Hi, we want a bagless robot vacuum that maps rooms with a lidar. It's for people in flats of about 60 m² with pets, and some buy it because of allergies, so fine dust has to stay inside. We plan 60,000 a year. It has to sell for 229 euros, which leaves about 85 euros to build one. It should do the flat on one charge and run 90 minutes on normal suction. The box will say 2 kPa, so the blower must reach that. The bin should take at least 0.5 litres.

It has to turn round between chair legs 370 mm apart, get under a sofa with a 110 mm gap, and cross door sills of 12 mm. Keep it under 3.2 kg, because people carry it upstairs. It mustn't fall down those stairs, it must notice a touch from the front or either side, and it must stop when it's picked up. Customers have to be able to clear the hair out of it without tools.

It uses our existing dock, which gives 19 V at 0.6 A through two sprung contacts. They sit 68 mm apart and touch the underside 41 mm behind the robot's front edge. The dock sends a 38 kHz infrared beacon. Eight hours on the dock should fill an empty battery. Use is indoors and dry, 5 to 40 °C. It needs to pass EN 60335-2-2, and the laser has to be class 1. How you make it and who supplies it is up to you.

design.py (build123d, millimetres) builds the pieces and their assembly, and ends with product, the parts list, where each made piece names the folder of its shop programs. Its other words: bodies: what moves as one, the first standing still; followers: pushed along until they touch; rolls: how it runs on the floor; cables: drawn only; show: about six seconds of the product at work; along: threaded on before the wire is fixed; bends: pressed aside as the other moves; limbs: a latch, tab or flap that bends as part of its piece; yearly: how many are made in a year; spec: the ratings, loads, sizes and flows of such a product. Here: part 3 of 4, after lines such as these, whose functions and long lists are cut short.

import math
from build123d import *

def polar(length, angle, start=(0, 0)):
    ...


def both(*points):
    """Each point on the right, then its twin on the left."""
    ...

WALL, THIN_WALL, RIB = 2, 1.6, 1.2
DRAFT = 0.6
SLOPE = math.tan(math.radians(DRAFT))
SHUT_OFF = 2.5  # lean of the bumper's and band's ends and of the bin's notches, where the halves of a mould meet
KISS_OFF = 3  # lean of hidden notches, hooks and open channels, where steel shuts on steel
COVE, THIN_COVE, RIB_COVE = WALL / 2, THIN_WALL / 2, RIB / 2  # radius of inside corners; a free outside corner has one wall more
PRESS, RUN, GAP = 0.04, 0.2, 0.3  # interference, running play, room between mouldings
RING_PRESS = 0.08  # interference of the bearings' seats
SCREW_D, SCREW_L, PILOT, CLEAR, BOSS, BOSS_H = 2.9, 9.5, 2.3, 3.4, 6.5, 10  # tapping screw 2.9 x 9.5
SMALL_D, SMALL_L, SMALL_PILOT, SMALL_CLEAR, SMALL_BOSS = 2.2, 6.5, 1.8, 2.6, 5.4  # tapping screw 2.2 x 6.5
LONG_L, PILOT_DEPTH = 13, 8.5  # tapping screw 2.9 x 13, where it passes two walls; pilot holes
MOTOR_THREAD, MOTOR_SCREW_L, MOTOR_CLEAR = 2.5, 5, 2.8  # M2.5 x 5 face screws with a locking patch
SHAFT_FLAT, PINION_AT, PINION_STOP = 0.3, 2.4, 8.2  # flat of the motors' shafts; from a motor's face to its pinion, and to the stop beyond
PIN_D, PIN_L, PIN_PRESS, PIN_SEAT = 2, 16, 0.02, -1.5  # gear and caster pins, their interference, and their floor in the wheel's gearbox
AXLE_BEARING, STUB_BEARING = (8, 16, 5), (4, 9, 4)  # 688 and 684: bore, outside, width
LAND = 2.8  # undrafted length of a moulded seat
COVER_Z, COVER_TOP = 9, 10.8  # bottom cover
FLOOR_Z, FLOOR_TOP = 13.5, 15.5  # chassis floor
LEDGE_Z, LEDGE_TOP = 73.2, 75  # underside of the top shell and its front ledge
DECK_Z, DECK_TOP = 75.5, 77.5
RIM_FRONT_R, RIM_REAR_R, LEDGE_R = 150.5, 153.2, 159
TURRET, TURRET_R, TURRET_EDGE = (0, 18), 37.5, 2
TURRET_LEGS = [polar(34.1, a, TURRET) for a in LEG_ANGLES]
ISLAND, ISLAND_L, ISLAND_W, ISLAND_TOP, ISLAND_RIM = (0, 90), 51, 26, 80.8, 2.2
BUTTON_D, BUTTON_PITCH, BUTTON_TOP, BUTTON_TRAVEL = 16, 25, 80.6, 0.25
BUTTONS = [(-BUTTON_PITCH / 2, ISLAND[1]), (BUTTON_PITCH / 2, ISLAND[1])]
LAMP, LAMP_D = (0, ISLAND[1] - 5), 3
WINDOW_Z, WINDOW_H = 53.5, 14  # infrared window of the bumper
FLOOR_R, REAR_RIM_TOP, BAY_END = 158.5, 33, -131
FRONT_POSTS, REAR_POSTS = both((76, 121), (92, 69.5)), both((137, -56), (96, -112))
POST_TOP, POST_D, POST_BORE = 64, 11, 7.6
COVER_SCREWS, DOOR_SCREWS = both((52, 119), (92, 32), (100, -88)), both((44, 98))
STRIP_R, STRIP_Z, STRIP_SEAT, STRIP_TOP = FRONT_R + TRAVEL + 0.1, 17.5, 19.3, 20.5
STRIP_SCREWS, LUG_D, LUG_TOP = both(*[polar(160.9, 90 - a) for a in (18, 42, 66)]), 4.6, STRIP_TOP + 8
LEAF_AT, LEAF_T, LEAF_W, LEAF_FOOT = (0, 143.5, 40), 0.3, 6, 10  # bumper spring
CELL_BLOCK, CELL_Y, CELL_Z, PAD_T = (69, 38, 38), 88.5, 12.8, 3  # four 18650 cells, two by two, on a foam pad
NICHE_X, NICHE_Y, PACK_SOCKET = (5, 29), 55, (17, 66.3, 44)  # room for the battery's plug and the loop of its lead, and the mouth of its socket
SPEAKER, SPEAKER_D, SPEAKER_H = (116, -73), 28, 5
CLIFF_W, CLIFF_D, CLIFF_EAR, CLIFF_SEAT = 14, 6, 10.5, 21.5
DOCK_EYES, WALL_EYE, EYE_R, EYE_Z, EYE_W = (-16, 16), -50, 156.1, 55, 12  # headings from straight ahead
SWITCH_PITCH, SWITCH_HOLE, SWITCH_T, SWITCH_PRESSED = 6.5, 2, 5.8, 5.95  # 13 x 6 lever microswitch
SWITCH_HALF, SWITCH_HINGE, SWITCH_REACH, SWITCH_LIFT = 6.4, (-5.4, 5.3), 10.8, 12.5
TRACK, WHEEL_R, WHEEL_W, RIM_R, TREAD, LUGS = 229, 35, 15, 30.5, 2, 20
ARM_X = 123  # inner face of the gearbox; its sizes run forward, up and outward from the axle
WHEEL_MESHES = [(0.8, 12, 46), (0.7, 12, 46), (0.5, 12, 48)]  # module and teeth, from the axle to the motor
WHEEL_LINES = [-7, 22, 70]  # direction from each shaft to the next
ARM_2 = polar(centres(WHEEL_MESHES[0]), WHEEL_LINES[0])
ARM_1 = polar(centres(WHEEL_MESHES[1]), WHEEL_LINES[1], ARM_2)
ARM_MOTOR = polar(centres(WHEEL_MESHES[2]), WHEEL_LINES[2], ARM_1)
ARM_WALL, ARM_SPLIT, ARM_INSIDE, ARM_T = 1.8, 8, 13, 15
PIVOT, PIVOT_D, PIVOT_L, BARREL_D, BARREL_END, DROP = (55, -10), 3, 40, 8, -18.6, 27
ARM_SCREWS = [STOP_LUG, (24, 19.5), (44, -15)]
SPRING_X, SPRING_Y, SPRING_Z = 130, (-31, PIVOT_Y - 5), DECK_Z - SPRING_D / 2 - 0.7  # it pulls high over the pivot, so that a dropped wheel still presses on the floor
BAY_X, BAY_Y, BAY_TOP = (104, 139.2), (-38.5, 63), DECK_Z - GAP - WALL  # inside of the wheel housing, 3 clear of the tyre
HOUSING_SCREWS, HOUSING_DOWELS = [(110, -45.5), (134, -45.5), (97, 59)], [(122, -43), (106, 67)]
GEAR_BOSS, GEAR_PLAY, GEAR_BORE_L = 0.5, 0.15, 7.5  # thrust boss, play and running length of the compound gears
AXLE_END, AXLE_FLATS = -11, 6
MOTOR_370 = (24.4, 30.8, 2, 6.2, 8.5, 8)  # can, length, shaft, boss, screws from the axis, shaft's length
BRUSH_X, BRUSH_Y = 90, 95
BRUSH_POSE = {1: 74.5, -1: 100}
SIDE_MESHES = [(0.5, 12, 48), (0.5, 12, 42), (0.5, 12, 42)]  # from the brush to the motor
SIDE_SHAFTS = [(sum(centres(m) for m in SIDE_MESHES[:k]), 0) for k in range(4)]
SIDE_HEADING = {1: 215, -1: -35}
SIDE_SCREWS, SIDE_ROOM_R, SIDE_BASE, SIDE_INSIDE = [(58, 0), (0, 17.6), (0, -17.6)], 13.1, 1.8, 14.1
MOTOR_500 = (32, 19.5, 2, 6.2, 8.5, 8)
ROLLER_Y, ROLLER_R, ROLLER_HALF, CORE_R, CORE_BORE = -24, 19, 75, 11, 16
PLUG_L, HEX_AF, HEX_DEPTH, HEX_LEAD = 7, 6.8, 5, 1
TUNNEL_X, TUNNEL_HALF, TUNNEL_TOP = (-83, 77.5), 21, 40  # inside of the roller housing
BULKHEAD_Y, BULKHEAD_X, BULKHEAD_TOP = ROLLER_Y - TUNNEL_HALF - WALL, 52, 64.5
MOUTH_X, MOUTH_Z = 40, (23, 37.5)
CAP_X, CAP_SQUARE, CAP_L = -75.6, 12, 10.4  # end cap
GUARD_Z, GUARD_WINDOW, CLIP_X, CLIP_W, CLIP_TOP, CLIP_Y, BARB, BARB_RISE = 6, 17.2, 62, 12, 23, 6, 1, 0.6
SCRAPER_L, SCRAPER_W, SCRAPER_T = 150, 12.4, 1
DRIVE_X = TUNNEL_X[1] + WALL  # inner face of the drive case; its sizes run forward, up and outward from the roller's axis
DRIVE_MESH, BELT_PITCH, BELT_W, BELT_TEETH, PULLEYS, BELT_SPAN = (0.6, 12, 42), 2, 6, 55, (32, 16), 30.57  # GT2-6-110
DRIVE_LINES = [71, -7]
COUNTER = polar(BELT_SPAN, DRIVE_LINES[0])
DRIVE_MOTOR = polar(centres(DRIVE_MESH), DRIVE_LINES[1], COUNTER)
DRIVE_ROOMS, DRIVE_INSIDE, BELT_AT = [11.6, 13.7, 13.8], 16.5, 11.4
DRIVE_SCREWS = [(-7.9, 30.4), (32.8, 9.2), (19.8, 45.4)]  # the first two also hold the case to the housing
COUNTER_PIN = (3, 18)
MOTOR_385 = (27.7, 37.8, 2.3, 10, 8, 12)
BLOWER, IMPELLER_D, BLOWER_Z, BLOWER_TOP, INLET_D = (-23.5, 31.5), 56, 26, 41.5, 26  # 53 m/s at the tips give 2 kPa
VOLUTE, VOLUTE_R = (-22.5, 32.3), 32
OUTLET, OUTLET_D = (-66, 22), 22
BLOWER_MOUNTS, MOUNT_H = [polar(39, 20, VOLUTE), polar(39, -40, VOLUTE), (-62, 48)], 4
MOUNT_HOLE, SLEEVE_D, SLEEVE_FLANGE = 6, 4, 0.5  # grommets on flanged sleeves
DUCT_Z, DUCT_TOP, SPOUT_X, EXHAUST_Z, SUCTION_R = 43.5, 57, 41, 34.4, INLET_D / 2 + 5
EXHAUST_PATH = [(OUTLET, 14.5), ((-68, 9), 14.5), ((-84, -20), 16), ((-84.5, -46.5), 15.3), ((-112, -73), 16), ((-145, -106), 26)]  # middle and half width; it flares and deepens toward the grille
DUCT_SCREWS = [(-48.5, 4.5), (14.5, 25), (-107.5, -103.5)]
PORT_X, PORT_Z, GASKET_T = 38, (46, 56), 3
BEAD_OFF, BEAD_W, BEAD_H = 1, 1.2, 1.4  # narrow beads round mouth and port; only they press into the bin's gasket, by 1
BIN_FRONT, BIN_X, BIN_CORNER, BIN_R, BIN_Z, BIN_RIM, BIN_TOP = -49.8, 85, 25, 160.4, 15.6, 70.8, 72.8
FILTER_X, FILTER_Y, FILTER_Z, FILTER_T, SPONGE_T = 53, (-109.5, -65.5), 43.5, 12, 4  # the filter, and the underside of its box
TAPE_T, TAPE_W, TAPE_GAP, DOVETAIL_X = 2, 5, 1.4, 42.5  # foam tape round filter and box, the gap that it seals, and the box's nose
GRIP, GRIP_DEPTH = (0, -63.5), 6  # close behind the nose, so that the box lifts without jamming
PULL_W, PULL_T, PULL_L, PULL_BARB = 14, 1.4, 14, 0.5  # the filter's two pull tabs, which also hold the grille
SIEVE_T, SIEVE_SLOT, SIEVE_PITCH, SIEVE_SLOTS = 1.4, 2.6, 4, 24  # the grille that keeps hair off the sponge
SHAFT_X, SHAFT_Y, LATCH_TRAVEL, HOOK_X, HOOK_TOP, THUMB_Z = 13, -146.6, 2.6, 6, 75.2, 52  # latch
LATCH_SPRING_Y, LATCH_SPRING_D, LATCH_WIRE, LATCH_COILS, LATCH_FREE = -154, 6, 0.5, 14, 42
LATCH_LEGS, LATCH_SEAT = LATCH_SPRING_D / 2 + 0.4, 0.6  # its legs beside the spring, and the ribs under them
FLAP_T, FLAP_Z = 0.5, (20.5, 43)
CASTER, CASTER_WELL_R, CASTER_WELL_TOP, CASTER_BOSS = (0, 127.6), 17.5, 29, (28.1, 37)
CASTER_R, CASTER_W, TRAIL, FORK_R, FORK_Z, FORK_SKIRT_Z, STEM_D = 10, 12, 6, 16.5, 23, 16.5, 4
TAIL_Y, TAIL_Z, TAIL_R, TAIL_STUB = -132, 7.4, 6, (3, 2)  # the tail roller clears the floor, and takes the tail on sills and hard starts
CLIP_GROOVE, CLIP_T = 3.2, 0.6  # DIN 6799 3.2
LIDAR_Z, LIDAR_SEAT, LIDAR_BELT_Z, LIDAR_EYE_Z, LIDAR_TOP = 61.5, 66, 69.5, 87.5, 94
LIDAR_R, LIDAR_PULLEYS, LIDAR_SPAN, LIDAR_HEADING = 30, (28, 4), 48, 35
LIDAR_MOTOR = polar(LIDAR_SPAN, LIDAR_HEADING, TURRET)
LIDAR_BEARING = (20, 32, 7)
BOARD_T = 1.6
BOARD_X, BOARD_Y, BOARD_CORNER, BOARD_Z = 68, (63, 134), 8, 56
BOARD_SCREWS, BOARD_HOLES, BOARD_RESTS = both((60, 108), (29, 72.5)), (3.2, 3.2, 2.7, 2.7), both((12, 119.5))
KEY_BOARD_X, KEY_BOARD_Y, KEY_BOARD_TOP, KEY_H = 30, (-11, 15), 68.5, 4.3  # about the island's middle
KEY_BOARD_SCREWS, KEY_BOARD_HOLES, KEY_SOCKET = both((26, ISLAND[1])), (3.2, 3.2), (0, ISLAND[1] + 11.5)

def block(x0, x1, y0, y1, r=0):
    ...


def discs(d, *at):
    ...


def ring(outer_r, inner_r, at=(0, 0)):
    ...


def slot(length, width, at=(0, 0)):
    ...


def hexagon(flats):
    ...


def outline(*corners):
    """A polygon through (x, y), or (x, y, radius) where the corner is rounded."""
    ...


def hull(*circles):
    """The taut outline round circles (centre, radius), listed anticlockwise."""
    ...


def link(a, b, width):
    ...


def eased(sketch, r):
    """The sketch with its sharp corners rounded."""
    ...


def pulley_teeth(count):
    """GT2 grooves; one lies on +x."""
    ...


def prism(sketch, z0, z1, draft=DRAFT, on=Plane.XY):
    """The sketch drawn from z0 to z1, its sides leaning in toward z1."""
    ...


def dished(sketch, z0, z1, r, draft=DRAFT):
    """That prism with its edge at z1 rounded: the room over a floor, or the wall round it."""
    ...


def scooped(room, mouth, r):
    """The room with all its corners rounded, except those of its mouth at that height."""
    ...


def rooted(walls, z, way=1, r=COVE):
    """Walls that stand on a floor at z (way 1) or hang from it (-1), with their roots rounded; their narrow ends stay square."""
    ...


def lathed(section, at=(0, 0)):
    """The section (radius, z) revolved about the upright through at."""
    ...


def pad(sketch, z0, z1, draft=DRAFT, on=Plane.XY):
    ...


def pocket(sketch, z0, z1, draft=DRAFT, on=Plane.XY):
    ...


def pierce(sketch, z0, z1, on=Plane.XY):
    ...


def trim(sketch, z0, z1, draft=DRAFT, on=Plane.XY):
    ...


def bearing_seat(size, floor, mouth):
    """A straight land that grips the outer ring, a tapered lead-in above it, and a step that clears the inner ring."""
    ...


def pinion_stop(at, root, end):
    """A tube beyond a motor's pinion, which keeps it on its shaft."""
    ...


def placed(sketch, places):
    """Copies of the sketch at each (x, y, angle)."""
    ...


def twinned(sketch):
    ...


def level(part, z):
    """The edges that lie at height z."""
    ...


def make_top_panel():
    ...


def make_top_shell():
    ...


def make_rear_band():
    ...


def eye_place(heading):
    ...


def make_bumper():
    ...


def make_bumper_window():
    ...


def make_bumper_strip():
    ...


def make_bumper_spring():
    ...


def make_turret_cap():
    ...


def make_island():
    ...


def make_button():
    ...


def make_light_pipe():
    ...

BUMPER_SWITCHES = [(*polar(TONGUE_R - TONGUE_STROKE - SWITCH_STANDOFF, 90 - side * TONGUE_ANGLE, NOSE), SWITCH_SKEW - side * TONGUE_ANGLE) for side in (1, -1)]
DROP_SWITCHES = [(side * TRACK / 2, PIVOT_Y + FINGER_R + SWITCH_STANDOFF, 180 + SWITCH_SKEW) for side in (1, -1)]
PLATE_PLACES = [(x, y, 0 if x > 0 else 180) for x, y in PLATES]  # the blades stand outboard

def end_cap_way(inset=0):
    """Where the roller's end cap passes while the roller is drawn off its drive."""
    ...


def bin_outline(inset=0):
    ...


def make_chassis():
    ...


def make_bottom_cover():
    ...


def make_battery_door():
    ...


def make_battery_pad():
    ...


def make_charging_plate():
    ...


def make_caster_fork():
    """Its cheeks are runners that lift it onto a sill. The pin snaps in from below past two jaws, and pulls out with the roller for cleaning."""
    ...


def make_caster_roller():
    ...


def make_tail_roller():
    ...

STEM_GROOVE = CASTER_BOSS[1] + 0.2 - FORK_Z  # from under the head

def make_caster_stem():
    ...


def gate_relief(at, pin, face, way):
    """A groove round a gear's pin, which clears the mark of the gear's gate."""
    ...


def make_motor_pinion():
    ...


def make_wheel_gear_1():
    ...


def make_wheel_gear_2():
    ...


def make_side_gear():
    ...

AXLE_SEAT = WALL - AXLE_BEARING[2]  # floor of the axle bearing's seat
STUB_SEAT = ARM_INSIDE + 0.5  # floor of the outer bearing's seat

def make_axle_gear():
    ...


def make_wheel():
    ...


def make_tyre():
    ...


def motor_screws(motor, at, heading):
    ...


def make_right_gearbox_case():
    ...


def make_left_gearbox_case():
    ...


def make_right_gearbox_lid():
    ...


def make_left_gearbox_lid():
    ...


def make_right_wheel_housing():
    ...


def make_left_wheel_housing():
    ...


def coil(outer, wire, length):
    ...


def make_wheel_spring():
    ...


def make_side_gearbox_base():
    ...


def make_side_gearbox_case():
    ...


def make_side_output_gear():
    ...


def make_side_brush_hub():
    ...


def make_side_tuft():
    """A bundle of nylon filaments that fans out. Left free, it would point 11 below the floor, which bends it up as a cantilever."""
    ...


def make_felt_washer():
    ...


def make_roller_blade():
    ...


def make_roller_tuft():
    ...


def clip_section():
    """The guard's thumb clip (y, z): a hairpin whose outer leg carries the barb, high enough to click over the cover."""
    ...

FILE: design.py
def clip_width(side):
    """The clip narrows both ways from the guard's shoulder."""
    band = block(side * (CLIP_X - CLIP_W / 2), side * (CLIP_X + CLIP_W / 2), -20, 20)
    return prism(band, COVER_TOP, CLIP_TOP + 1, KISS_OFF)[0] + prism(band, COVER_TOP, GUARD_Z)[0]


def guard_trough(half, z):
    """A section (y, z) whose long sides fall in at 45 degrees."""
    knee = COVER_TOP + (TUNNEL_HALF + WALL - half) * 0.4
    return outline(*[(ROLLER_Y + side * w, h) for side in (1, -1) for w, h in [(half - knee + z, z), (half, knee), (half, FLOOR_Z)][::side]])


def make_roller_guard():
    (x0, x1), half = TUNNEL_X, TUNNEL_HALF + WALL
    with BuildPart() as guard:
        pad(guard_trough(half, GUARD_Z), x0 - WALL, DRIVE_X - RUN, 0, Plane.YZ)
        add(prism(block(x0 - WALL - 1, DRIVE_X + 1, -60, 10), COVER_TOP, GUARD_Z, 0)[0] - prism(block(x0 - WALL, DRIVE_X - RUN, -60, 10), COVER_TOP, GUARD_Z)[0], mode=Mode.SUBTRACT)
        add(prism(guard_trough(TUNNEL_HALF, GUARD_Z + WALL), x0, x1, 0, Plane.YZ)[0] & prism(block(x0, x1, -60, 10), FLOOR_Z, GUARD_Z)[0], mode=Mode.SUBTRACT)
        pierce(twinned(block(1.2, ROLLER_HALF + 0.4, ROLLER_Y - GUARD_WINDOW, ROLLER_Y + GUARD_WINDOW, 1)), GUARD_Z, COVER_TOP)  # two windows and the bar between them
        pierce(discs(2 * CORE_R + 1.6, (ROLLER_Y, ROLLER_R)), -ROLLER_HALF - 2, ROLLER_HALF + 2, Plane.YZ)
        pad(block(CAP_X - WALL - 2.5, CAP_X - WALL - GAP, ROLLER_Y - 7, ROLLER_Y + 7), GUARD_Z + WALL, ROLLER_R - CAP_SQUARE / 2)  # saddle that traps the end cap
        pierce(block(x0 - WALL, x0 + 1, ROLLER_Y - 7, ROLLER_Y + 7), ROLLER_R - CAP_SQUARE / 2, FLOOR_Z)
        pad(end_cap_way(GAP), COVER_TOP, COVER_Z, 0)
        pad(twinned(block(30, 50, BULKHEAD_Y - 2.3, BULKHEAD_Y + 1)), COVER_TOP, COVER_TOP + 1.8, 0)  # tongues over the bottom cover
        for side in (1, -1):
            add(prism(clip_section(), side * 30, side * 90, 0, Plane.YZ)[0] & clip_width(side))
    return guard.part


def make_scraper():
    with BuildPart() as scraper:
        pad(block(-SCRAPER_L / 2, SCRAPER_L / 2, 0, SCRAPER_W, 0.5), 0, SCRAPER_T, 0)
    return scraper.part


def drive_outline(grow=0):
    return hull(*[(at, r + grow) for at, r in zip([(0, 0), DRIVE_MOTOR, COUNTER], DRIVE_ROOMS)])


DRIVE_SEAT = 1.5  # floor of the pulley bearing's seat
PULLEY_FLANGE = BELT_AT + BELT_W / 2 + 0.4


def make_roller_drive_case():
    with BuildPart() as case:
        add(dished(drive_outline(ARM_WALL), DRIVE_INSIDE, 0, COVE + ARM_WALL))
        pad(discs(SMALL_BOSS, *DRIVE_SCREWS), DRIVE_INSIDE, 0)
        add(dished(drive_outline(), DRIVE_INSIDE, WALL, COVE), mode=Mode.SUBTRACT)
        pad(discs(AXLE_BEARING[1] + 2 * WALL), WALL, DRIVE_SEAT + AXLE_BEARING[2])
        bearing_seat(AXLE_BEARING, DRIVE_SEAT, DRIVE_SEAT + AXLE_BEARING[2])
        pad(discs(COUNTER_PIN[0] + 1.4, COUNTER), 0, -1, 0)  # floor of the pin's seat
        pierce(discs(AXLE_BEARING[1] - 3) + discs(COUNTER_PIN[0] - PIN_PRESS, COUNTER) + discs(MOTOR_385[3] + 0.1, DRIVE_MOTOR)
               + discs(MOTOR_CLEAR, *motor_screws(MOTOR_385, DRIVE_MOTOR, DRIVE_LINES[1])), 0, WALL)
        pocket(discs(SMALL_PILOT + 0.05, *DRIVE_SCREWS), DRIVE_INSIDE, DRIVE_INSIDE - SMALL_L)
        pocket(discs(SMALL_PILOT + 0.05, *DRIVE_SCREWS), 0, SMALL_L)
    return case.part


def make_roller_drive_lid():
    seat = DRIVE_INSIDE + STUB_BEARING[2]
    with BuildPart() as lid:
        pad(drive_outline(ARM_WALL) + discs(SMALL_BOSS, *DRIVE_SCREWS), DRIVE_INSIDE, DRIVE_INSIDE + WALL, 0)
        pad(discs(STUB_BEARING[1] + 3), DRIVE_INSIDE + WALL, seat + 1.5)
        bearing_seat(STUB_BEARING, seat, DRIVE_INSIDE)
        pad(discs(COUNTER_PIN[0] + 3, COUNTER), DRIVE_INSIDE + WALL, COUNTER_PIN[1] + 1.5, 0)
        pierce(discs(COUNTER_PIN[0] + 0.05, COUNTER), DRIVE_INSIDE, COUNTER_PIN[1] + RUN)
        gate_relief(COUNTER, COUNTER_PIN[0], DRIVE_INSIDE, 1)
        pinion_stop(DRIVE_MOTOR, DRIVE_INSIDE, PINION_STOP)
        pierce(discs(SMALL_CLEAR, *DRIVE_SCREWS), DRIVE_INSIDE, seat)
    return lid.part


def make_roller_pulley():
    shoulder, z0, z1 = DRIVE_SEAT + AXLE_BEARING[2], BELT_AT - BELT_W / 2 - 0.5, PULLEY_FLANGE
    neck, tip = ROLLER_HALF + 1 - DRIVE_X, ROLLER_HALF - HEX_DEPTH + GAP - DRIVE_X
    with BuildPart() as pulley:
        pad(pulley_teeth(PULLEYS[0]), z0, z1, 0)
        pad(discs(22.4), z1, z1 + 1, 0)
        pocket(ring(7.5, 5.2), z0, z1 - 1.5)
        pad(discs(AXLE_BEARING[0] + 2.4), shoulder, z0, 0)
        pad(discs(AXLE_BEARING[0] + RING_PRESS), shoulder - LAND, shoulder, 0)
        pad(discs(AXLE_BEARING[0] + RING_PRESS), shoulder - LAND, neck)
        pad(hexagon(HEX_AF), neck, tip)
        add(lathed(outline((HEX_AF / 2 - HEX_LEAD, tip), (HEX_AF, tip), (HEX_AF, tip + HEX_AF / 2 + HEX_LEAD))), mode=Mode.SUBTRACT)  # lead-in
        pad(discs(STUB_BEARING[0] + 1.6), z1 + 1, DRIVE_INSIDE - GEAR_PLAY, 0)
        pad(discs(STUB_BEARING[0] - PRESS / 2), DRIVE_INSIDE - GEAR_PLAY, DRIVE_INSIDE + STUB_BEARING[2] - 0.2, 0)
        chamfer(level(pulley, DRIVE_INSIDE + STUB_BEARING[2] - 0.2), 0.4)
        pocket(discs(3), tip, z1 - 1.5)
    return pulley.part


# ================================================================ air duct and bin
SPOUT_Y = BULKHEAD_Y + (DUCT_TOP - FLOOR_TOP) * SLOPE


def suction_channel(inset=0, past=0):
    corners = [((side * (SPOUT_X - 6), y), 6 - inset) for side, y in ((-1, -60), (1, -60), (1, -38))]
    return hull((BLOWER, SUCTION_R - inset), *corners) & block(-100, 100, SPOUT_Y - 2 * inset - past, 100)


def exhaust_channel(inset=0, first=0, past=0):
    circles = [(at, half - inset) for at, half in EXHAUST_PATH[first:]]
    runs = [hull(a, b) for a, b in zip(circles, circles[1:])]
    return (runs[0] + runs[1:]) & discs(2 * (FLOOR_R - 0.6 + 2 * inset + past))


def duct_channels(inset=0, r=0):
    """Suction and exhaust channel and the latter's deep end, run on past their mouths; r rounds their floors."""
    runs = [(suction_channel(inset, 4), DUCT_Z), (eased(exhaust_channel(inset, 0, 4), 3), DUCT_Z), (eased(exhaust_channel(inset, -2, 4), 3), EXHAUST_Z)]
    return [solid for sketch, z in runs for solid in (dished(sketch, DUCT_TOP, z + inset, r, KISS_OFF) if r else prism(sketch, DUCT_TOP, z + inset, KISS_OFF))]


def make_air_duct():
    """Its outer edges stay square, since the gaskets seat out to them."""
    (x0, y0), (x1, y1), (x2, y2) = DUCT_SCREWS
    with BuildPart() as duct:
        add(duct_channels())
        trim(discs(2 * (FLOOR_R - 0.6)) - block(-SPOUT_X - 1, SPOUT_X + 1, -180, SPOUT_Y), DUCT_TOP, EXHAUST_Z)  # both mouths
        pad(block(x0 - 16, x0 + 10, y0 - 12, y0 + 12) + link((x1, y1), (x1 - 14, y1 - 4), BOSS + 2) + link((x2, y2), (x2 - 6, y2 + 6), BOSS + 2), DUCT_TOP, DUCT_TOP - WALL, 0)
        pad(block(BLOWER[0] - 3, BLOWER[0] + 3, BLOWER[1], BLOWER[1] + SUCTION_R + 0.5), DUCT_TOP, DUCT_TOP - WALL, 0)  # flat land for the gate
        add(duct_channels(THIN_WALL, THIN_COVE), mode=Mode.SUBTRACT)
        pierce(discs(INLET_D, BLOWER) + discs(OUTLET_D, OUTLET), DUCT_Z, DUCT_Z + THIN_WALL)
        pierce(discs(CLEAR, *DUCT_SCREWS), DUCT_TOP - WALL, DUCT_TOP)
    return duct.part


def make_air_duct_lid():
    x0, y0 = DUCT_SCREWS[0]
    with BuildPart() as lid:
        pad(suction_channel() + exhaust_channel() + block(x0 - 20, x0 + 10, y0 - 12, y0 - 5), DUCT_TOP, DUCT_TOP + THIN_WALL, 0)
        lips = (suction_channel(THIN_WALL + 0.1) - suction_channel(THIN_WALL + 1.1)) + (exhaust_channel(THIN_WALL + 0.1) - exhaust_channel(THIN_WALL + 1.1))
        pad((lips & discs(2 * (FLOOR_R - 3))) - block(-SPOUT_X, SPOUT_X, -60, SPOUT_Y + 2), DUCT_TOP, DUCT_TOP - 1, 0)  # locates the lid for welding
    return lid.part


def ring_gasket(bore, width):
    with BuildPart() as gasket:
        pad(ring(bore / 2 + width, bore / 2), 0, GASKET_T, 0)
    return gasket.part


def make_inlet_gasket():
    return ring_gasket(INLET_D, 4.5)


def make_outlet_gasket():
    return ring_gasket(OUTLET_D, 2.9)


def dirt_mouth(grow=0):
    """Seen from behind (x, z), like the clean-air port."""
    return block(-MOUTH_X - grow, MOUTH_X + grow, MOUTH_Z[0] - grow, MOUTH_Z[1] + grow, 3 + grow)


def air_port(grow=0):
    return block(-PORT_X - grow, PORT_X + grow, PORT_Z[0] - grow, PORT_Z[1] + grow, 3 + grow)


def on_drafted_wall(y, z):
    """For a sheet drawn in x and z, on the rear face of a wall that passes through (y, z)."""
    return Pos(0, y, z) * Rot(90 - DRAFT, 0, 0) * Pos(0, -z, 0)


def seal_bead(opening):
    pad(opening(BEAD_OFF + BEAD_W) - opening(BEAD_OFF), 0.1, -BEAD_H, 11, Plane(on_drafted_wall(BIN_FRONT, BIN_RIM)))


def make_bin_gasket():
    """Soft closed-cell EPDM, ASTM D1056 2A0: under 14 kPa at a quarter's squeeze, so the beads push back with under 10 N."""
    with BuildPart() as gasket:
        pad(block(-MOUTH_X - 6, MOUTH_X + 6, MOUTH_Z[0] - 4, PORT_Z[1] + 4, 4) - dirt_mouth() - air_port(), 0, GASKET_T, 0)
    return gasket.part


def latch_shaft(grow=0):
    return block(-SHAFT_X - grow, SHAFT_X + grow, -170, SHAFT_Y + grow)


def thumb_notch():
    return block(2 - SHAFT_X, SHAFT_X - 2, -170, -BIN_R + 5)


def dovetail(play=0):
    """The filter box's nose, which slides down into the bin's front wall, so that the port lies wholly in the box."""
    x = lambda y: DOVETAIL_X + play + (y - BIN_FRONT) / 2
    front, rear = BIN_FRONT + 2, BIN_FRONT - WALL - 2.5
    return prism(outline((-x(rear), rear), (x(rear), rear), (x(front), front), (-x(front), front)), BIN_RIM, FILTER_Z, SHUT_OFF)[0]


def make_bin():
    floor = BIN_Z + WALL
    with BuildPart() as tub:
        pad(bin_outline(), BIN_RIM, BIN_Z)
        fillet(level(tub, BIN_Z).filter_by(lambda e: (e @ 0.5).Y > BAY_END), COVE + WALL)  # all but the edge that shows
        add(dished(eased(bin_outline(WALL) - latch_shaft(RIB), WALL), BIN_RIM, floor, COVE), mode=Mode.SUBTRACT)
        add(scooped(prism(bin_outline(WALL) & latch_shaft(), BIN_RIM, floor)[0], BIN_RIM, RIB_COVE), mode=Mode.SUBTRACT)
        pad(twinned(block(LATCH_LEGS, LATCH_LEGS + RIB, LATCH_SPRING_Y - 2, SHAFT_Y - 2)), floor, floor + LATCH_SEAT, 0)  # the latch lands on these
        pocket(thumb_notch(), BIN_RIM, THUMB_Z - LATCH_TRAVEL, SHUT_OFF)
        add(dovetail(0.1), mode=Mode.SUBTRACT)
        pad(discs(LATCH_SPRING_D - 2 * LATCH_WIRE - GAP, (0, LATCH_SPRING_Y)), floor, floor + 3)
        pierce(dirt_mouth(), -BIN_FRONT - 1, -BIN_FRONT + 4, Plane.XZ)
        seal_bead(dirt_mouth)
    return tub.part

BOX_FRONT, BOX_WALL = BIN_FRONT - WALL - 0.1, TAPE_GAP + WALL  # the filter box at its rim: its front, and how far it stands round the filter
FILTER_TOP, FLANGE_Z = FILTER_Z + SPONGE_T + FILTER_T, BIN_TOP - 1


def filter_outline(grow=0):
    return block(-FILTER_X - grow, FILTER_X + grow, FILTER_Y[0] - grow, FILTER_Y[1] + grow, max(2 + grow, 1))


def box_outline(grow=0, front=None):
    """Round at the rear, and square where it meets the bin's front wall."""
    x, rear, r = FILTER_X + BOX_WALL + grow, FILTER_Y[0] - BOX_WALL - grow, 2 + BOX_WALL + grow
    front = BOX_FRONT + grow if front is None else front
    return outline((-x, rear, r), (x, rear, r), (x, front), (-x, front))


def box_room(inset=0):
    return box_outline(-THIN_WALL - inset) + block(inset - PORT_X - 0.8, PORT_X + 0.8 - inset, BOX_FRONT - 5, BIN_FRONT - THIN_WALL - inset)


def skirt_zone():
    """The cover's skirt ends just short of the bin's front wall."""
    return prism(bin_outline(WALL + 0.1), BIN_RIM, BIN_RIM - TAPE_W - 1, KISS_OFF)[0]


def make_bin_cover():
    """A U round the filter box, with a skirt for its seal."""
    hook = block(-HOOK_X - RUN, HOOK_X + RUN, WALL - RIM_REAR_R - RUN / 2, SHAFT_Y - 0.5)
    with BuildPart() as cover:
        pad(bin_outline(), BIN_RIM, BIN_TOP, 0)
        pad(eased(bin_outline(WALL + 0.1) - latch_shaft(RIB + 0.2), WALL) - bin_outline(WALL + 1.3) - block(-BIN_X + 18, BIN_X - 18, -70, 0), BIN_RIM, BIN_RIM - WALL, 0)  # locates it for welding
        add(rooted(prism(box_outline(TAPE_GAP + WALL, 0), BIN_RIM, BIN_RIM - TAPE_W - 1), BIN_RIM, -1)[0] & skirt_zone())
        pierce(box_outline(TAPE_GAP, 0), BIN_RIM, BIN_TOP)
        pocket(box_outline(TAPE_GAP, 0), BIN_RIM, FILTER_TOP)
        pierce(box_outline(TAPE_GAP + RIB + RUN, 0), FLANGE_Z, BIN_TOP)
        pierce(hook, BIN_RIM, BIN_TOP)
    return cover.part


def make_filter_box():
    """It lifts out to empty the bin. The filter goes in from below; clean air passes over the dam and down to the port."""
    dam = FILTER_Y[1] + BOX_WALL
    with BuildPart() as box:
        pad(box_outline(), BIN_RIM, FILTER_Z)
        add(dovetail() & prism(block(-BIN_X, BIN_X, BOX_FRONT - 1, BIN_FRONT), BIN_RIM, FILTER_Z)[0])
        add(scooped(prism(box_room(), BIN_RIM, FILTER_TOP + THIN_WALL)[0], BIN_RIM, THIN_COVE), mode=Mode.SUBTRACT)
        add(scooped(prism(box_room() & block(-BIN_X, BIN_X, dam + 0.1, 0), BIN_RIM, FILTER_Z + THIN_WALL)[0], BIN_RIM, THIN_COVE), mode=Mode.SUBTRACT)
        add(dished(filter_outline(TAPE_GAP + 0.1), FILTER_Z, FILTER_TOP, THIN_COVE), mode=Mode.SUBTRACT)
        pierce(filter_outline(-2.5), FILTER_TOP, FILTER_TOP + THIN_WALL)
        pierce(air_port(), -BIN_FRONT - 1, -BIN_FRONT + 4, Plane.XZ)
        seal_bead(air_port)
    return box.part


def make_filter_box_lid():
    with BuildPart() as lid:
        pad(box_outline(TAPE_GAP - RUN, 0) & bin_outline(), BIN_RIM, FLANGE_Z, 0)
        pad(box_outline(TAPE_GAP + RIB, 0) & bin_outline(), FLANGE_Z, BIN_TOP, 0)
        pad(eased(box_outline(-THIN_WALL - 0.1), THIN_COVE) - box_outline(-THIN_WALL - 1.2), BIN_RIM, BIN_RIM - 1, 0)  # locates it for welding
        pad(slot(37, 19, GRIP), BIN_RIM, BIN_TOP - GRIP_DEPTH - THIN_WALL)
        pocket(slot(34, 16, GRIP) - block(-1, 1, -150, 0), BIN_TOP, BIN_TOP - GRIP_DEPTH)  # finger grip
    return lid.part


LATCH_FACE = SHAFT_Y - 0.7  # the latch's sizes run right, up and rearward from here
LATCH_PLATE = RIM_REAR_R - WALL + LATCH_FACE - RUN  # the catching face of its hook


def make_bin_latch():
    foot, plate, deep = BIN_Z + WALL + LATCH_SEAT + LATCH_TRAVEL, LATCH_PLATE, 9.6
    half, legs, ledge = SHAFT_X - 0.9, LATCH_LEGS, THUMB_Z - WALL
    rooms = [block(THIN_WALL - half, half - THIN_WALL, THUMB_Z, HOOK_TOP, 1), block(-legs, legs, 0, ledge), twinned(block(legs + RIB + RUN, 2 * half, 0, ledge, 1))]
    with BuildPart() as latch:
        pad(block(-half, half, foot, BIN_RIM, 1), 0, WALL, 0)
        pad(block(-half, half, foot, BIN_RIM, 1), WALL, deep)
        for room in rooms:  # they leave the thumb ledge, and legs beside the spring
            add(dished(room, deep, WALL, THIN_COVE), mode=Mode.SUBTRACT)
        pad(outline((BIN_RIM - 2, 0), (LEDGE_Z - GAP, 0), (HOOK_TOP, plate - 0.6), (HOOK_TOP, plate), (BIN_RIM - 2, plate)), -HOOK_X, HOOK_X, 0, Plane.YZ)
    return latch.part


LATCH_SPRING_L = THUMB_Z - 2 * WALL - BIN_Z


def make_latch_spring():
    return coil(LATCH_SPRING_D, LATCH_WIRE, LATCH_SPRING_L)


def make_bin_flap():
    """It hangs from its top edge; suction lifts it, and it falls shut when the blower stops."""
    with BuildPart() as flap:
        pad(block(-MOUTH_X - 2.5, MOUTH_X + 2.5, *FLAP_Z, 2), 0, FLAP_T, 0)
    return flap.part


def pull_slots(inward, outward):
    """Where the filter's pull tabs pass."""
    y = sum(FILTER_Y) / 2
    return twinned(block(FILTER_X - PULL_T - inward, FILTER_X + outward, y - PULL_W / 2 - RUN, y + PULL_W / 2 + RUN))


def make_filter_sponge():
    with BuildPart() as sponge:
        pad(filter_outline(TAPE_T) - pull_slots(0, 2 * TAPE_T), 0, SPONGE_T, 0)  # cut larger than its seat
    return sponge.part


def make_filter_grille():
    """It lies on the rim of the filter box, and clicks over the filter's tabs."""
    y, length = sum(FILTER_Y) / 2, (FILTER_Y[1] - FILTER_Y[0]) / 2 - 3
    slots = [(SIEVE_PITCH * (k - (SIEVE_SLOTS - 1) / 2), y + way * (length / 2 + 1), 90) for k in range(SIEVE_SLOTS) for way in (1, -1)]
    with BuildPart() as grille:
        pad(filter_outline(BOX_WALL - GAP), 0, SIEVE_T, 0)
        pierce(placed(slot(length, SIEVE_SLOT), slots) + pull_slots(PULL_BARB + RUN, 0.1), 0, SIEVE_T)
    return grille.part


# ================================================================ boards
MAIN_BOARD_CORNERS = [(-BOARD_X, BOARD_Y[0]), (BOARD_X, BOARD_Y[0]), (BOARD_X, BOARD_Y[1] - BOARD_CORNER), (BOARD_X - BOARD_CORNER, BOARD_Y[1]),
                      (BOARD_CORNER - BOARD_X, BOARD_Y[1]), (-BOARD_X, BOARD_Y[1] - BOARD_CORNER)]
KEY_BOARD_CORNERS = [(x * KEY_BOARD_X, ISLAND[1] + KEY_BOARD_Y[y]) for x, y in ((-1, 0), (1, 0), (1, 1), (-1, 1))]


def bare_board(corners, screws, holes):
    with BuildPart() as board:
        pad(outline(*corners), 0, BOARD_T, 0)
        for at, d in zip(screws, holes):
            pierce(discs(d, at), 0, BOARD_T)
    return board.part


def make_main_board():
    return bare_board(MAIN_BOARD_CORNERS, BOARD_SCREWS, BOARD_HOLES)


def make_button_board():
    return bare_board(KEY_BOARD_CORNERS, KEY_BOARD_SCREWS, KEY_BOARD_HOLES)


# ================================================================ bought parts
def tapping_screw(d, length):
    r, head, high = d / 2, 0.95 * d, 0.83 * d
    with BuildPart() as screw:
        add(lathed(outline((0, -length), (0.2 * r, -length), (r, 0.8 * d - length), (r, 0), (head, 0), (head, 0.55 * high), (0.65 * head, high), (0, high))))
        pierce(block(-0.5 * d, 0.5 * d, -0.12 * d, 0.12 * d) + block(-0.12 * d, 0.12 * d, -0.5 * d, 0.5 * d), 0.5 * high, high)
    return screw.part


def make_screw():
    return tapping_screw(SCREW_D, SCREW_L)


def make_long_screw():
    return tapping_screw(SCREW_D, LONG_L)


def make_small_screw():
    return tapping_screw(SMALL_D, SMALL_L)


def make_motor_screw():
    r = MOTOR_THREAD / 2
    with BuildPart() as screw:
        add(lathed(outline((0, -MOTOR_SCREW_L), (r - 0.3, -MOTOR_SCREW_L), (r, 0.3 - MOTOR_SCREW_L), (r, 0), (2 * r, 0), (2 * r, 0.9), (1.45, 2.1), (0, 2.1))))
        pierce(block(-1.2, 1.2, -0.3, 0.3) + block(-0.3, 0.3, -1.2, 1.2), 1, 2.1)
    return screw.part


def dowel(d, length):
    with BuildPart() as pin:
        pad(discs(d), 0, length, 0)
        chamfer(pin.edges().filter_by(GeomType.CIRCLE), d / 10)
    return pin.part


def bearing_ring(size, outer):
    bore, outside, width = size
    split = bore / 2 + (outside - bore) * 0.16
    with BuildPart() as race:
        pad(ring(outside / 2, split + 0.05) if outer else ring(split, bore / 2), 0, width, 0)
    return race.part


def make_stem_clip():
    with BuildPart() as clip:
        pad(ring(3.5, CLIP_GROOVE / 2) - outline((0, -1.3), (4, -2), (4, 2), (0, 1.3)), 0, CLIP_T, 0)
    return clip.part


def motor_can(size, encoder=False):
    """The face lies on z = 0, the shaft points to +z, the screws lie along y."""
    can, length, shaft, boss, screws, _ = size
    with BuildPart() as motor:
        pad(discs(can), 0, 3 - length, 0)
        fillet(level(motor, 0), 0.9)
        pad(discs(can - 1), 3 - length, -length, 0)  # end cap
        pad(discs(boss), 0, 1.8, 0)
        if encoder:
            pad(discs(can - 2), -length, -length - 6.4, 0)  # dust cap over Hall board and magnet; the socket opens in its rim
            pierce(discs(13), -length - 1.6, -length - 5.5)
            pierce(block(-can, 4 - can / 2, -4.5, 4.5), -length - 2, -length - 5.5)
        else:
            pad(twinned(block(can / 3 - 0.3, can / 3 + 0.3, -1.4, 1.4)), -length, -length - 2, 0)  # terminals
        pierce(discs(shaft + 0.04), 2, -length - 2 if encoder else -6)
        pierce(discs(MOTOR_THREAD, (0, screws), (0, -screws)), 0, -5)
    return motor.part


def motor_rotor(size, encoder=False):
    _, length, shaft, _, _, end = size
    with BuildPart() as rotor:
        pad(discs(shaft), end, -length - 5 if encoder else -5.9, 0)
        chamfer(level(rotor, end), 0.2)
        pierce(block(shaft / 2 - SHAFT_FLAT, shaft, -shaft, shaft), PINION_AT, end)
        if encoder:
            pad(discs(12), -length - 2.5, -length - 5, 0)  # eight-pole magnet disc
    return rotor.part


def belt_point(s, h):
    """The point s along the belt from the large pulley's top, and h outside its pitch line."""
    r1, r2 = (n * BELT_PITCH / (2 * math.pi) for n in PULLEYS)
    a = math.asin((r1 - r2) / BELT_SPAN)
    run, wrap, lean = BELT_SPAN * math.cos(a), r2 * (math.pi - 2 * a), math.degrees(a)
    if s < run:
        return polar(s, -lean, polar(r1 + h, 90 - lean))
    if s < run + wrap:
        return polar(r2 + h, 90 - lean - math.degrees((s - run) / r2), (BELT_SPAN, 0))
    if s < 2 * run + wrap:
        return polar(s - run - wrap, 180 + lean, polar(r2 + h, lean - 90, (BELT_SPAN, 0)))
    return polar(r1 + h, lean - 90 - math.degrees((s - 2 * run - wrap) / r1))


def make_roller_belt():
    tooth = [(-0.68, 0), (-0.48, 0.47), (-0.22, 0.7), (0.22, 0.7), (0.48, 0.47), (0.68, 0)]
    r1, r2 = (n * BELT_PITCH / (2 * math.pi) + 0.38 for n in PULLEYS)
    with BuildPart() as belt:
        inside = outline(*[belt_point((k + 0.5) * BELT_PITCH + u, -0.25 - depth) for k in range(BELT_TEETH) for u, depth in tooth])
        pad(hull(((0, 0), r1), ((BELT_SPAN, 0), r2)) - inside, -BELT_W / 2, BELT_W / 2, 0)
    return belt.part


def blower_outline(inset=0):
    return discs(2 * (VOLUTE_R - inset), VOLUTE) + hull((polar(17, 135, BLOWER), 12 - inset), (OUTLET, OUTLET_D / 2 + 3 - inset))


def make_blower_case():
    with BuildPart() as case:
        pad(blower_outline(), BLOWER_Z, BLOWER_TOP, 0)
        fillet(level(case, BLOWER_Z), 2)
        ears = [link(at, polar(-7, math.degrees(math.atan2(at[1] - BLOWER[1], at[0] - BLOWER[0])) - (0 if k < 2 else 28), at), MOUNT_HOLE + 4.5) for k, at in enumerate(BLOWER_MOUNTS)]
        pad(ears[0] + ears[1:], BLOWER_Z + 1.2, BLOWER_Z + MOUNT_H - 1.2, 0)
        pad(discs(32, BLOWER), BLOWER_Z, FLOOR_TOP + 1.5, 0)  # motor and its driver
        pad(block(BLOWER[0] - 5, BLOWER[0] + 5, BLOWER[1] + 14, BLOWER[1] + 20), BLOWER_Z, BLOWER_Z - 5, 0)  # socket
        pierce(blower_outline(1.5), BLOWER_Z + 1.5, BLOWER_TOP - 1.5)
        pierce(discs(INLET_D, BLOWER) + discs(OUTLET_D, OUTLET), BLOWER_TOP - 2, BLOWER_TOP)
        pierce(discs(3.04, BLOWER), BLOWER_Z - 6, BLOWER_Z + 2)
        pierce(discs(MOUNT_HOLE, *BLOWER_MOUNTS), BLOWER_Z, BLOWER_Z + MOUNT_H)
    return case.part


def make_blower_impeller():
    r, z = IMPELLER_D / 2, BLOWER_Z + 2.2
    vane = (ring(22, 21.2, (14, -20)) & ring(r, 10)) & block(0, r, -12, 12)
    with BuildPart() as impeller:
        pad(discs(2 * r), z, z + 1.2, 0)
        pad(placed(vane, [(0, 0, 40 * k) for k in range(9)]), z, BLOWER_TOP - 2.3, 0)
        add(lathed(outline((0, z - 8.1), (1.5, z - 8.1), (1.5, z), (6, z), (2.5, z + 6), (0, z + 6))))
    return impeller.part


def make_blower_grommet():
    with BuildPart() as grommet:
        pad(ring(MOUNT_HOLE / 2 + 1.1, SLEEVE_D / 2), 0, MOUNT_H, 0)
        pierce(ring(MOUNT_HOLE, MOUNT_HOLE / 2), 1.2, MOUNT_H - 1.2)
    return grommet.part


def make_grommet_sleeve():
    with BuildPart() as sleeve:
        pad(discs(SLEEVE_D), 0, MOUNT_H, 0)
        pad(discs(2 * SLEEVE_D), MOUNT_H, MOUNT_H + SLEEVE_FLANGE, 0)
        pierce(discs(SCREW_D + RUN), 0, MOUNT_H + SLEEVE_FLANGE)
    return sleeve.part


def make_hepa_filter():
    pleats = [(-FILTER_X + 2 + (2 * FILTER_X - 4) * k / 44, 1 + (FILTER_T - 2.6) * (k % 2)) for k in range(45)]
    x, y, catch = FILTER_X, -sum(FILTER_Y) / 2, -SPONGE_T - SIEVE_T - 0.1
    tab = outline((x, 0), (x, catch), (x + PULL_BARB + 0.1, catch), (x, catch - 2), (x, 1.5 - PULL_L), (x - 0.6, -PULL_L), (x - PULL_T, -PULL_L), (x - PULL_T, 0))
    with BuildPart() as element:
        pad(filter_outline() - filter_outline(-2.5), 0, FILTER_T, 0)
        pad(twinned(tab), y - PULL_W / 2, y + PULL_W / 2, 0, Plane.XZ)
        pad(outline(*[(x, z + 0.6) for x, z in pleats], *[(x, z - 0.6) for x, z in pleats[::-1]]), -FILTER_Y[1] + 2, -FILTER_Y[0] - 2, 0, Plane.XZ)
    return element.part


def make_filter_seal():
    with BuildPart() as tape:
        pad(filter_outline(TAPE_T) - filter_outline(), (FILTER_T - TAPE_W) / 2, (FILTER_T + TAPE_W) / 2, 0)
    return tape.part


def make_box_seal():
    with BuildPart() as tape:
        pad(box_outline(TAPE_T, 0) & bin_outline(WALL + 0.1), BIN_RIM, BIN_RIM - TAPE_W)
        pocket(box_outline(0, 0), BIN_RIM, BIN_RIM - TAPE_W)
    return tape.part


def make_battery():
    length, wide, high = CELL_BLOCK
    r = wide / 4
    x, y, z = PACK_SOCKET[0], PACK_SOCKET[1] - CELL_Y, PACK_SOCKET[2] - CELL_Z
    with BuildPart() as pack:  # four cells under a shrunk sleeve, the protection board with its socket at the rear
        cells = discs(2 * r, *[(y, z) for y in (-r, r) for z in (r, high - r)]) + block(1.5 - 2 * r, 2 * r - 1.5, r, high - r) + block(-r, r, 1.5, high - 1.5)
        pad(cells, -length / 2, length / 2, 0, Plane.YZ)
        pad(block(x - 10, x + 10, y - 3, -r), z, z + 6.5, 0)  # JST XH, seven ways, open downward
    return pack.part


def make_lidar_base():
    motor = (LIDAR_SPAN, 0)
    ears = [polar(40, 45 + 90 * k) for k in range(4)]
    with BuildPart() as base:
        pad(discs(2 * LIDAR_R + 8) + hull(((0, 0), 18), (motor, 13)), LIDAR_Z, LIDAR_SEAT, 0)
        pad(link(ears[0], ears[2], 8) + link(ears[1], ears[3], 8), LIDAR_SEAT - WALL, LIDAR_SEAT, 0)
        pad(discs(LIDAR_BEARING[0]), LIDAR_SEAT, LIDAR_SEAT + 1 + LIDAR_BEARING[2], 0)  # spigot round the power coil
        pad(discs(LIDAR_BEARING[0] + 3), LIDAR_SEAT, LIDAR_SEAT + 1, 0)
        pad(block(18, 24, 12, 25), LIDAR_Z, LIDAR_Z - 3.5, 0)  # socket
        pierce(discs(CLEAR, *ears) + discs(6.2, motor) + discs(LIDAR_BEARING[0] - 8), LIDAR_Z, LIDAR_TOP)
    return base.part


def make_lidar_head():
    pitch, low = LIDAR_PULLEYS[0], LIDAR_SEAT + 1
    with BuildPart() as head:
        add(lathed(outline((LIDAR_BEARING[1] / 2, low), (pitch + 0.8, low), (pitch + 0.8, low + 5), (LIDAR_R, low + 5), (LIDAR_R, LIDAR_TOP, 1.5), (0, LIDAR_TOP),
                           (0, low + LIDAR_BEARING[2] + 1), (LIDAR_BEARING[1] / 2 - 2, low + LIDAR_BEARING[2] + 1), (LIDAR_BEARING[1] / 2 - 2, low + LIDAR_BEARING[2]), (LIDAR_BEARING[1] / 2, low + LIDAR_BEARING[2]))))
        add(lathed(hull(((pitch, LIDAR_BELT_Z), 1), ((pitch + 2, LIDAR_BELT_Z), 1.3))), mode=Mode.SUBTRACT)
        pierce(discs(6, (-13, LIDAR_EYE_Z)) + slot(14, 8, (11, LIDAR_EYE_Z)), -LIDAR_R + 9, -LIDAR_R, Plane.XZ)  # laser and line sensor
    return head.part


def make_lidar_motor():
    with BuildPart() as motor:
        pad(discs(24.4), LIDAR_Z, LIDAR_Z - 12.3, 0)
        pad(discs(6.2), LIDAR_Z, LIDAR_Z + 1.2, 0)
        pad(twinned(block(7.8, 8.4, -1.2, 1.2)), LIDAR_Z - 12.3, LIDAR_Z - 14.3, 0)
        pierce(discs(2.04), LIDAR_Z - 5, LIDAR_Z + 2)
    return motor.part


def make_lidar_pulley():
    pitch = LIDAR_PULLEYS[1]
    with BuildPart() as pulley:
        pad(discs(2), LIDAR_Z - 4.9, LIDAR_BELT_Z, 0)
        pad(discs(2 * pitch + 1.6), LIDAR_BELT_Z - 2.5, LIDAR_BELT_Z + 2.5, 0)
        add(lathed(hull(((pitch, LIDAR_BELT_Z), 1), ((pitch + 2, LIDAR_BELT_Z), 1.3))), mode=Mode.SUBTRACT)
    return pulley.part


def make_lidar_belt():
    path = hull(((0, 0), LIDAR_PULLEYS[0]), ((LIDAR_SPAN, 0), LIDAR_PULLEYS[1])).wire()
    with BuildPart() as belt:
        with BuildSketch(Plane(path @ 0, z_dir=path % 0)):
            Circle(1)
        sweep(path=path)
    return belt.part


def make_switch_case():
    with BuildPart() as case:
        pad(block(-SWITCH_HALF, SWITCH_HALF, -1.5, 5), 0, SWITCH_T, 0)
        chamfer(case.edges().filter_by(Axis.Z), 0.4)
        pad(Sketch([block(x - 0.25, x + 0.25, -5, -1.5).face() for x in (-5.08, 0, 5.08)]), 2.3, 3.5, 0)  # terminals
        pierce(discs(SWITCH_HOLE, *both((SWITCH_PITCH / 2, 0))), 0, SWITCH_T)
        pierce(discs(1.3, SWITCH_HINGE) + block(-2.75, -0.25, 2.2, 5), 1.2, 4.6)
    return case.part


def make_switch_lever():
    with BuildPart() as lever:
        pad(placed(discs(1.2) + block(0, SWITCH_REACH, -0.15, 0.15), [(*SWITCH_HINGE, SWITCH_LIFT)]) + block(-2.3, -0.7, 4, 6), 1.3, 4.5, 0)
    return lever.part


def make_key_body():
    with BuildPart() as body:
        pad(block(-3, 3, -3, 3), 0, 3.5, 0)
        pad(block(-4.5, 4.5, 1.9, 2.6) + block(-4.5, 4.5, -2.6, -1.9), 0, 0.3, 0)
        pierce(discs(3.7), KEY_H - 1.6 - BUTTON_TRAVEL, 3.5)
    return body.part


def make_key_plunger():
    with BuildPart() as plunger:
        pad(discs(3.5), KEY_H - 1.6, KEY_H, 0)
    return plunger.part


def make_cliff_sensor():
    with BuildPart() as sensor:
        pad(block(-CLIFF_W / 2, CLIFF_W / 2, -CLIFF_D / 2, CLIFF_D / 2, 1), FLOOR_Z, CLIFF_SEAT + 4, 0)
        pad(link((0, 0), (CLIFF_EAR, 0), SMALL_BOSS), CLIFF_SEAT, CLIFF_SEAT + 1.5, 0)
        pierce(discs(SMALL_CLEAR, (CLIFF_EAR, 0)), CLIFF_SEAT, CLIFF_SEAT + 1.5)
        pierce(discs(4, *both((3.3, 0))), FLOOR_Z, FLOOR_Z + WALL)  # emitter and receiver
    return sensor.part


def infrared_eye(lenses):
    """Its groove slides down over a notch of the front wall; it looks along +y."""
    half = EYE_W / 2
    with BuildPart() as eye:
        pad(block(-half, half, -7, 2.4) + block(-half - 1.6, half + 1.6, 1.05, 2.4) + block(-half - 1.6, half + 1.6, -2.6, -1.25), EYE_Z, LEDGE_Z - 0.1, 0)
        pierce(discs(4, *[(x, WINDOW_Z + WINDOW_H / 2) for x in lenses]), -1, -2.4, Plane.XZ)
    return eye.part


def make_speaker():
    r = SPEAKER_D / 2
    with BuildPart() as speaker:
        add(lathed(outline((0, 1.6), (5, 2), (r - 2, 0.8), (r - 2, 0), (r, 0), (r, 1.1), (r - 3, 3.1), (6.8, 3.1), (6.8, SPEAKER_H), (0, SPEAKER_H))))
    return speaker.part


# ================================================================ places
SIDES, OVER = (1, -1), Rot(180, 0, 0)  # right, then left
ROLLER_AXIS = Pos(0, ROLLER_Y, ROLLER_R)


def train(meshes, lines, first=0):
    """The angle of each shaft, from the output back to the motor, at which the teeth mesh."""
    angles = [first]
    for (_, small, large), line in zip(meshes, lines):
        angles.append(line + 180 - (180 - large * (line - angles[-1])) / small)
    return angles


def pulley_angles():
    """The angles at which the grooves of both pulleys take the belt's teeth."""
    r1, r2 = (n * BELT_PITCH / (2 * math.pi) for n in PULLEYS)
    lean = math.asin((r1 - r2) / BELT_SPAN)
    top = DRIVE_LINES[0] + 90 - math.degrees(lean)
    return top + math.degrees(BELT_PITCH / 2 / r1), top - math.degrees((BELT_PITCH / 2 - BELT_SPAN * math.cos(lean)) / r2)


WHEEL_ANGLES = train(WHEEL_MESHES, WHEEL_LINES)
SIDE_ANGLES = {side: train(SIDE_MESHES, (0, 0, 0), BRUSH_POSE[side] - SIDE_HEADING[side]) for side in SIDES}
PULLEY_ANGLE, COUNTER_ANGLE = pulley_angles()
PINION_ANGLE = train([DRIVE_MESH], DRIVE_LINES[1:], COUNTER_ANGLE)[1]


def upright(at, z=0, turn=0):
    return Pos(*at, z) * Rot(0, 0, turn)


def across(x, y, z):
    """Sizes run forward, up and to the right from here."""
    return Plane((x, y, z), x_dir=(0, 1, 0), z_dir=(1, 0, 0)).location


def in_arm(side, at=(0, 0), out=0, turn=0):
    return across(side * ARM_X, 0, WHEEL_R) * upright(at, side * out, turn) * Rot(0 if side > 0 else 180, 0, 0)


def in_side_drive(side, at=(0, 0), up=0, turn=0):
    return upright((side * BRUSH_X, BRUSH_Y), FLOOR_TOP, SIDE_HEADING[side]) * upright(at, up, turn)


def in_drive(at=(0, 0), out=0, turn=0):
    return across(DRIVE_X, ROLLER_Y, ROLLER_R) * upright(at, out, turn)


def at_brush(side, turn=0):
    return upright((side * BRUSH_X, BRUSH_Y), 0, BRUSH_POSE[side] + turn)


AXLE_BEARINGS = [in_arm(side, out=AXLE_SEAT) for side in SIDES] + [in_drive(out=DRIVE_SEAT)]
IDLE_END = in_drive(out=CAP_X - DRIVE_X) * OVER
STUB_BEARINGS = [in_arm(side, out=STUB_SEAT - STUB_BEARING[2]) for side in SIDES] + [in_drive(out=DRIVE_INSIDE), IDLE_END]
WHEEL_MOTORS = [in_arm(side, ARM_MOTOR, 0, WHEEL_LINES[2]) for side in SIDES]
SIDE_MOTORS = [in_side_drive(side, SIDE_SHAFTS[3], SIDE_INSIDE + WALL) * OVER for side in SIDES]
ROLLER_MOTOR = in_drive(DRIVE_MOTOR, 0, DRIVE_LINES[1])
MOTOR_FACES = [(face, MOTOR_370) for face in WHEEL_MOTORS] + [(face, MOTOR_500) for face in SIDE_MOTORS] + [(ROLLER_MOTOR, MOTOR_385)]
SWITCHES = [upright((x, y), FLOOR_TOP, a) for x, y, a in BUMPER_SWITCHES + DROP_SWITCHES]
EYES = [upright(eye_place(heading)[:2], 0, heading) for heading in (*DOCK_EYES, WALL_EYE)]
LIDAR, LIDAR_DRIVE = upright(TURRET, 0, LIDAR_HEADING), upright(LIDAR_MOTOR, 0, LIDAR_HEADING)
FLAP = on_drafted_wall(BIN_FRONT - WALL, BIN_RIM)
SCRAPER = Pos(0, BULKHEAD_Y, COVER_TOP) * Rot(-45, 0, 0) * Pos(0, 2, -SCRAPER_T)

if __name__ == "__main__":
    screw, long_screw, small_screw, motor_screw = make_screw(), make_long_screw(), make_small_screw(), make_motor_screw()
    pin, pivot_pin, counter_pin = dowel(PIN_D, PIN_L), dowel(PIVOT_D, PIVOT_L), dowel(*COUNTER_PIN)
    axle_outer, axle_inner, stub_outer, stub_inner = (bearing_ring(size, outer) for size in (AXLE_BEARING, STUB_BEARING) for outer in (True, False))
    button, key_body, key_plunger = make_button(), make_key_body(), make_key_plunger()
    wheel, tyre, axle_gear, gear_1, gear_2, wheel_spring = make_wheel(), make_tyre(), make_axle_gear(), make_wheel_gear_1(), make_wheel_gear_2(), make_wheel_spring()
    wheel_motor, wheel_rotor, motor_pinion = motor_can(MOTOR_370, True), motor_rotor(MOTOR_370, True), make_motor_pinion()
    side_base, side_case, side_gear, side_output = make_side_gearbox_base(), make_side_gearbox_case(), make_side_gear(), make_side_output_gear()
    side_motor, side_rotor = motor_can(MOTOR_500), motor_rotor(MOTOR_500)
    brush_hub, side_tuft, felt_washer = make_side_brush_hub(), make_side_tuft(), make_felt_washer()
    blade, roller_tuft, grommet, sleeve, plate = make_roller_blade(), make_roller_tuft(), make_blower_grommet(), make_grommet_sleeve(), make_charging_plate()
    switch_case, switch_lever, cliff_sensor, dock_eye = make_switch_case(), make_switch_lever(), make_cliff_sensor(), infrared_eye([0])
    assembly = Compound(children=[
        Location() * make_chassis(),  # Chassis-1
        Location() * make_top_shell(),  # Top shell-1
        Location() * make_top_panel(),  # Top panel-1
        Location() * make_rear_band(),  # Rear band-1
        upright(TURRET) * make_turret_cap(),  # Turret cap-1
        upright(ISLAND) * make_island(),  # Island-1
        upright(LAMP) * make_light_pipe(),  # Light pipe-1
        *[upright(at) * button for at in BUTTONS],  # Button
        *[upright(at, POST_TOP - WALL) * OVER * screw for at in FRONT_POSTS],  # Shell screw
        *[upright(at, POST_TOP - 2 * WALL) * OVER * long_screw for at in REAR_POSTS],  # Band screw
        *[upright(at, DECK_Z) * OVER * small_screw for at in TURRET_LEGS],  # Cap screw
        Location() * make_bumper(),  # Bumper-1
        Pos(0, 0, WINDOW_Z) * make_bumper_window(),  # Bumper window-1
        Location() * make_bumper_strip(),  # Bumper strip-1
        *[upright(at, STRIP_SEAT) * OVER * small_screw for at in STRIP_SCREWS],  # Strip screw
        Pos(*LEAF_AT) * make_bumper_spring(),  # Bumper spring-1
        Pos(*LEAF_AT) * Pos(0, 0, LEAF_T) * small_screw,  # Spring screw-1
        Location() * make_bottom_cover(),  # Bottom cover-1
        *[upright((x, y), COVER_Z, a) * plate for x, y, a in PLATE_PLACES],  # Charging plate
        *[upright(at, FLOOR_Z - WALL) * OVER * screw for at in COVER_SCREWS],  # Cover screw
        Pos(0, CELL_Y, CELL_Z) * make_battery(),  # Battery-1
        Location() * make_battery_door(),  # Battery door-1
        Pos(0, CELL_Y, COVER_TOP) * make_battery_pad(),  # Battery pad-1
        *[upright(at, FLOOR_Z - WALL) * OVER * screw for at in DOOR_SCREWS],  # Door screw
        upright(CASTER) * make_caster_fork(),  # Caster fork-1
        across(0, CASTER[1] - TRAIL, CASTER_R) * make_caster_roller(),  # Caster roller-1
        across(-PIN_L / 2, CASTER[1] - TRAIL, CASTER_R) * pin,  # Caster pin-1
        upright(CASTER, FORK_Z) * make_caster_stem(),  # Caster stem-1
        upright(CASTER, FORK_Z + STEM_GROOVE) * make_stem_clip(),  # Stem clip-1
        across(0, TAIL_Y, TAIL_Z) * make_tail_roller(),  # Tail roller-1
        Location() * make_right_wheel_housing(),  # Right wheel housing-1
        Location() * make_left_wheel_housing(),  # Left wheel housing-1
        *[upright(at, FLOOR_Z) * OVER * screw for at in both(*HOUSING_SCREWS)],  # Housing screw
        across(ARM_X, 0, WHEEL_R) * make_right_gearbox_case(),  # Right gearbox case-1
        across(-ARM_X, 0, WHEEL_R) * make_left_gearbox_case(),  # Left gearbox case-1
        across(ARM_X, 0, WHEEL_R) * make_right_gearbox_lid(),  # Right gearbox lid-1
        across(-ARM_X, 0, WHEEL_R) * make_left_gearbox_lid(),  # Left gearbox lid-1

        *[in_arm(side, at, ARM_SPLIT + WALL) * small_screw for at in ARM_SCREWS for side in SIDES],  # Gearbox screw
        *[in_arm(side, PIVOT, BAY_X[1] + WALL - ARM_X) * OVER * pivot_pin for side in SIDES],  # Pivot pin
        *[Pos(side * SPRING_X, SPRING_Y[0], SPRING_Z) * Rot(-90, 0, 0) * wheel_spring for side in SIDES],  # Wheel spring
        *[place * wheel_motor for place in WHEEL_MOTORS],  # Wheel motor
        *[in_arm(side, ARM_MOTOR, 0, WHEEL_ANGLES[3]) * wheel_rotor for side in SIDES],  # Wheel rotor
        *[in_arm(side, ARM_MOTOR, PINION_AT, WHEEL_ANGLES[3]) * motor_pinion for side in SIDES],  # Wheel pinion
        *[in_arm(side, at, PIN_SEAT) * pin for at in (ARM_1, ARM_2) for side in SIDES],  # Wheel gear pin
        *[in_arm(side, ARM_1, WALL + GEAR_PLAY, WHEEL_ANGLES[2]) * gear_1 for side in SIDES],  # First wheel gear
        *[in_arm(side, ARM_2, ARM_INSIDE - GEAR_PLAY, WHEEL_ANGLES[1]) * OVER * gear_2 for side in SIDES],  # Second wheel gear
        *[in_arm(side) * axle_gear for side in SIDES],  # Axle gear
        *[in_arm(side, out=TRACK / 2 - ARM_X) * wheel for side in SIDES],  # Wheel
        *[in_arm(side, out=TRACK / 2 - ARM_X) * tyre for side in SIDES],  # Tyre
        *[in_arm(side, out=AXLE_END - WALL) * OVER * screw for side in SIDES],  # Wheel screw
        *[place * axle_outer for place in AXLE_BEARINGS],  # Axle bearing outer ring
        *[place * axle_inner for place in AXLE_BEARINGS],  # Axle bearing inner ring
        *[place * stub_outer for place in STUB_BEARINGS],  # Stub bearing outer ring
        *[place * stub_inner for place in STUB_BEARINGS],  # Stub bearing inner ring
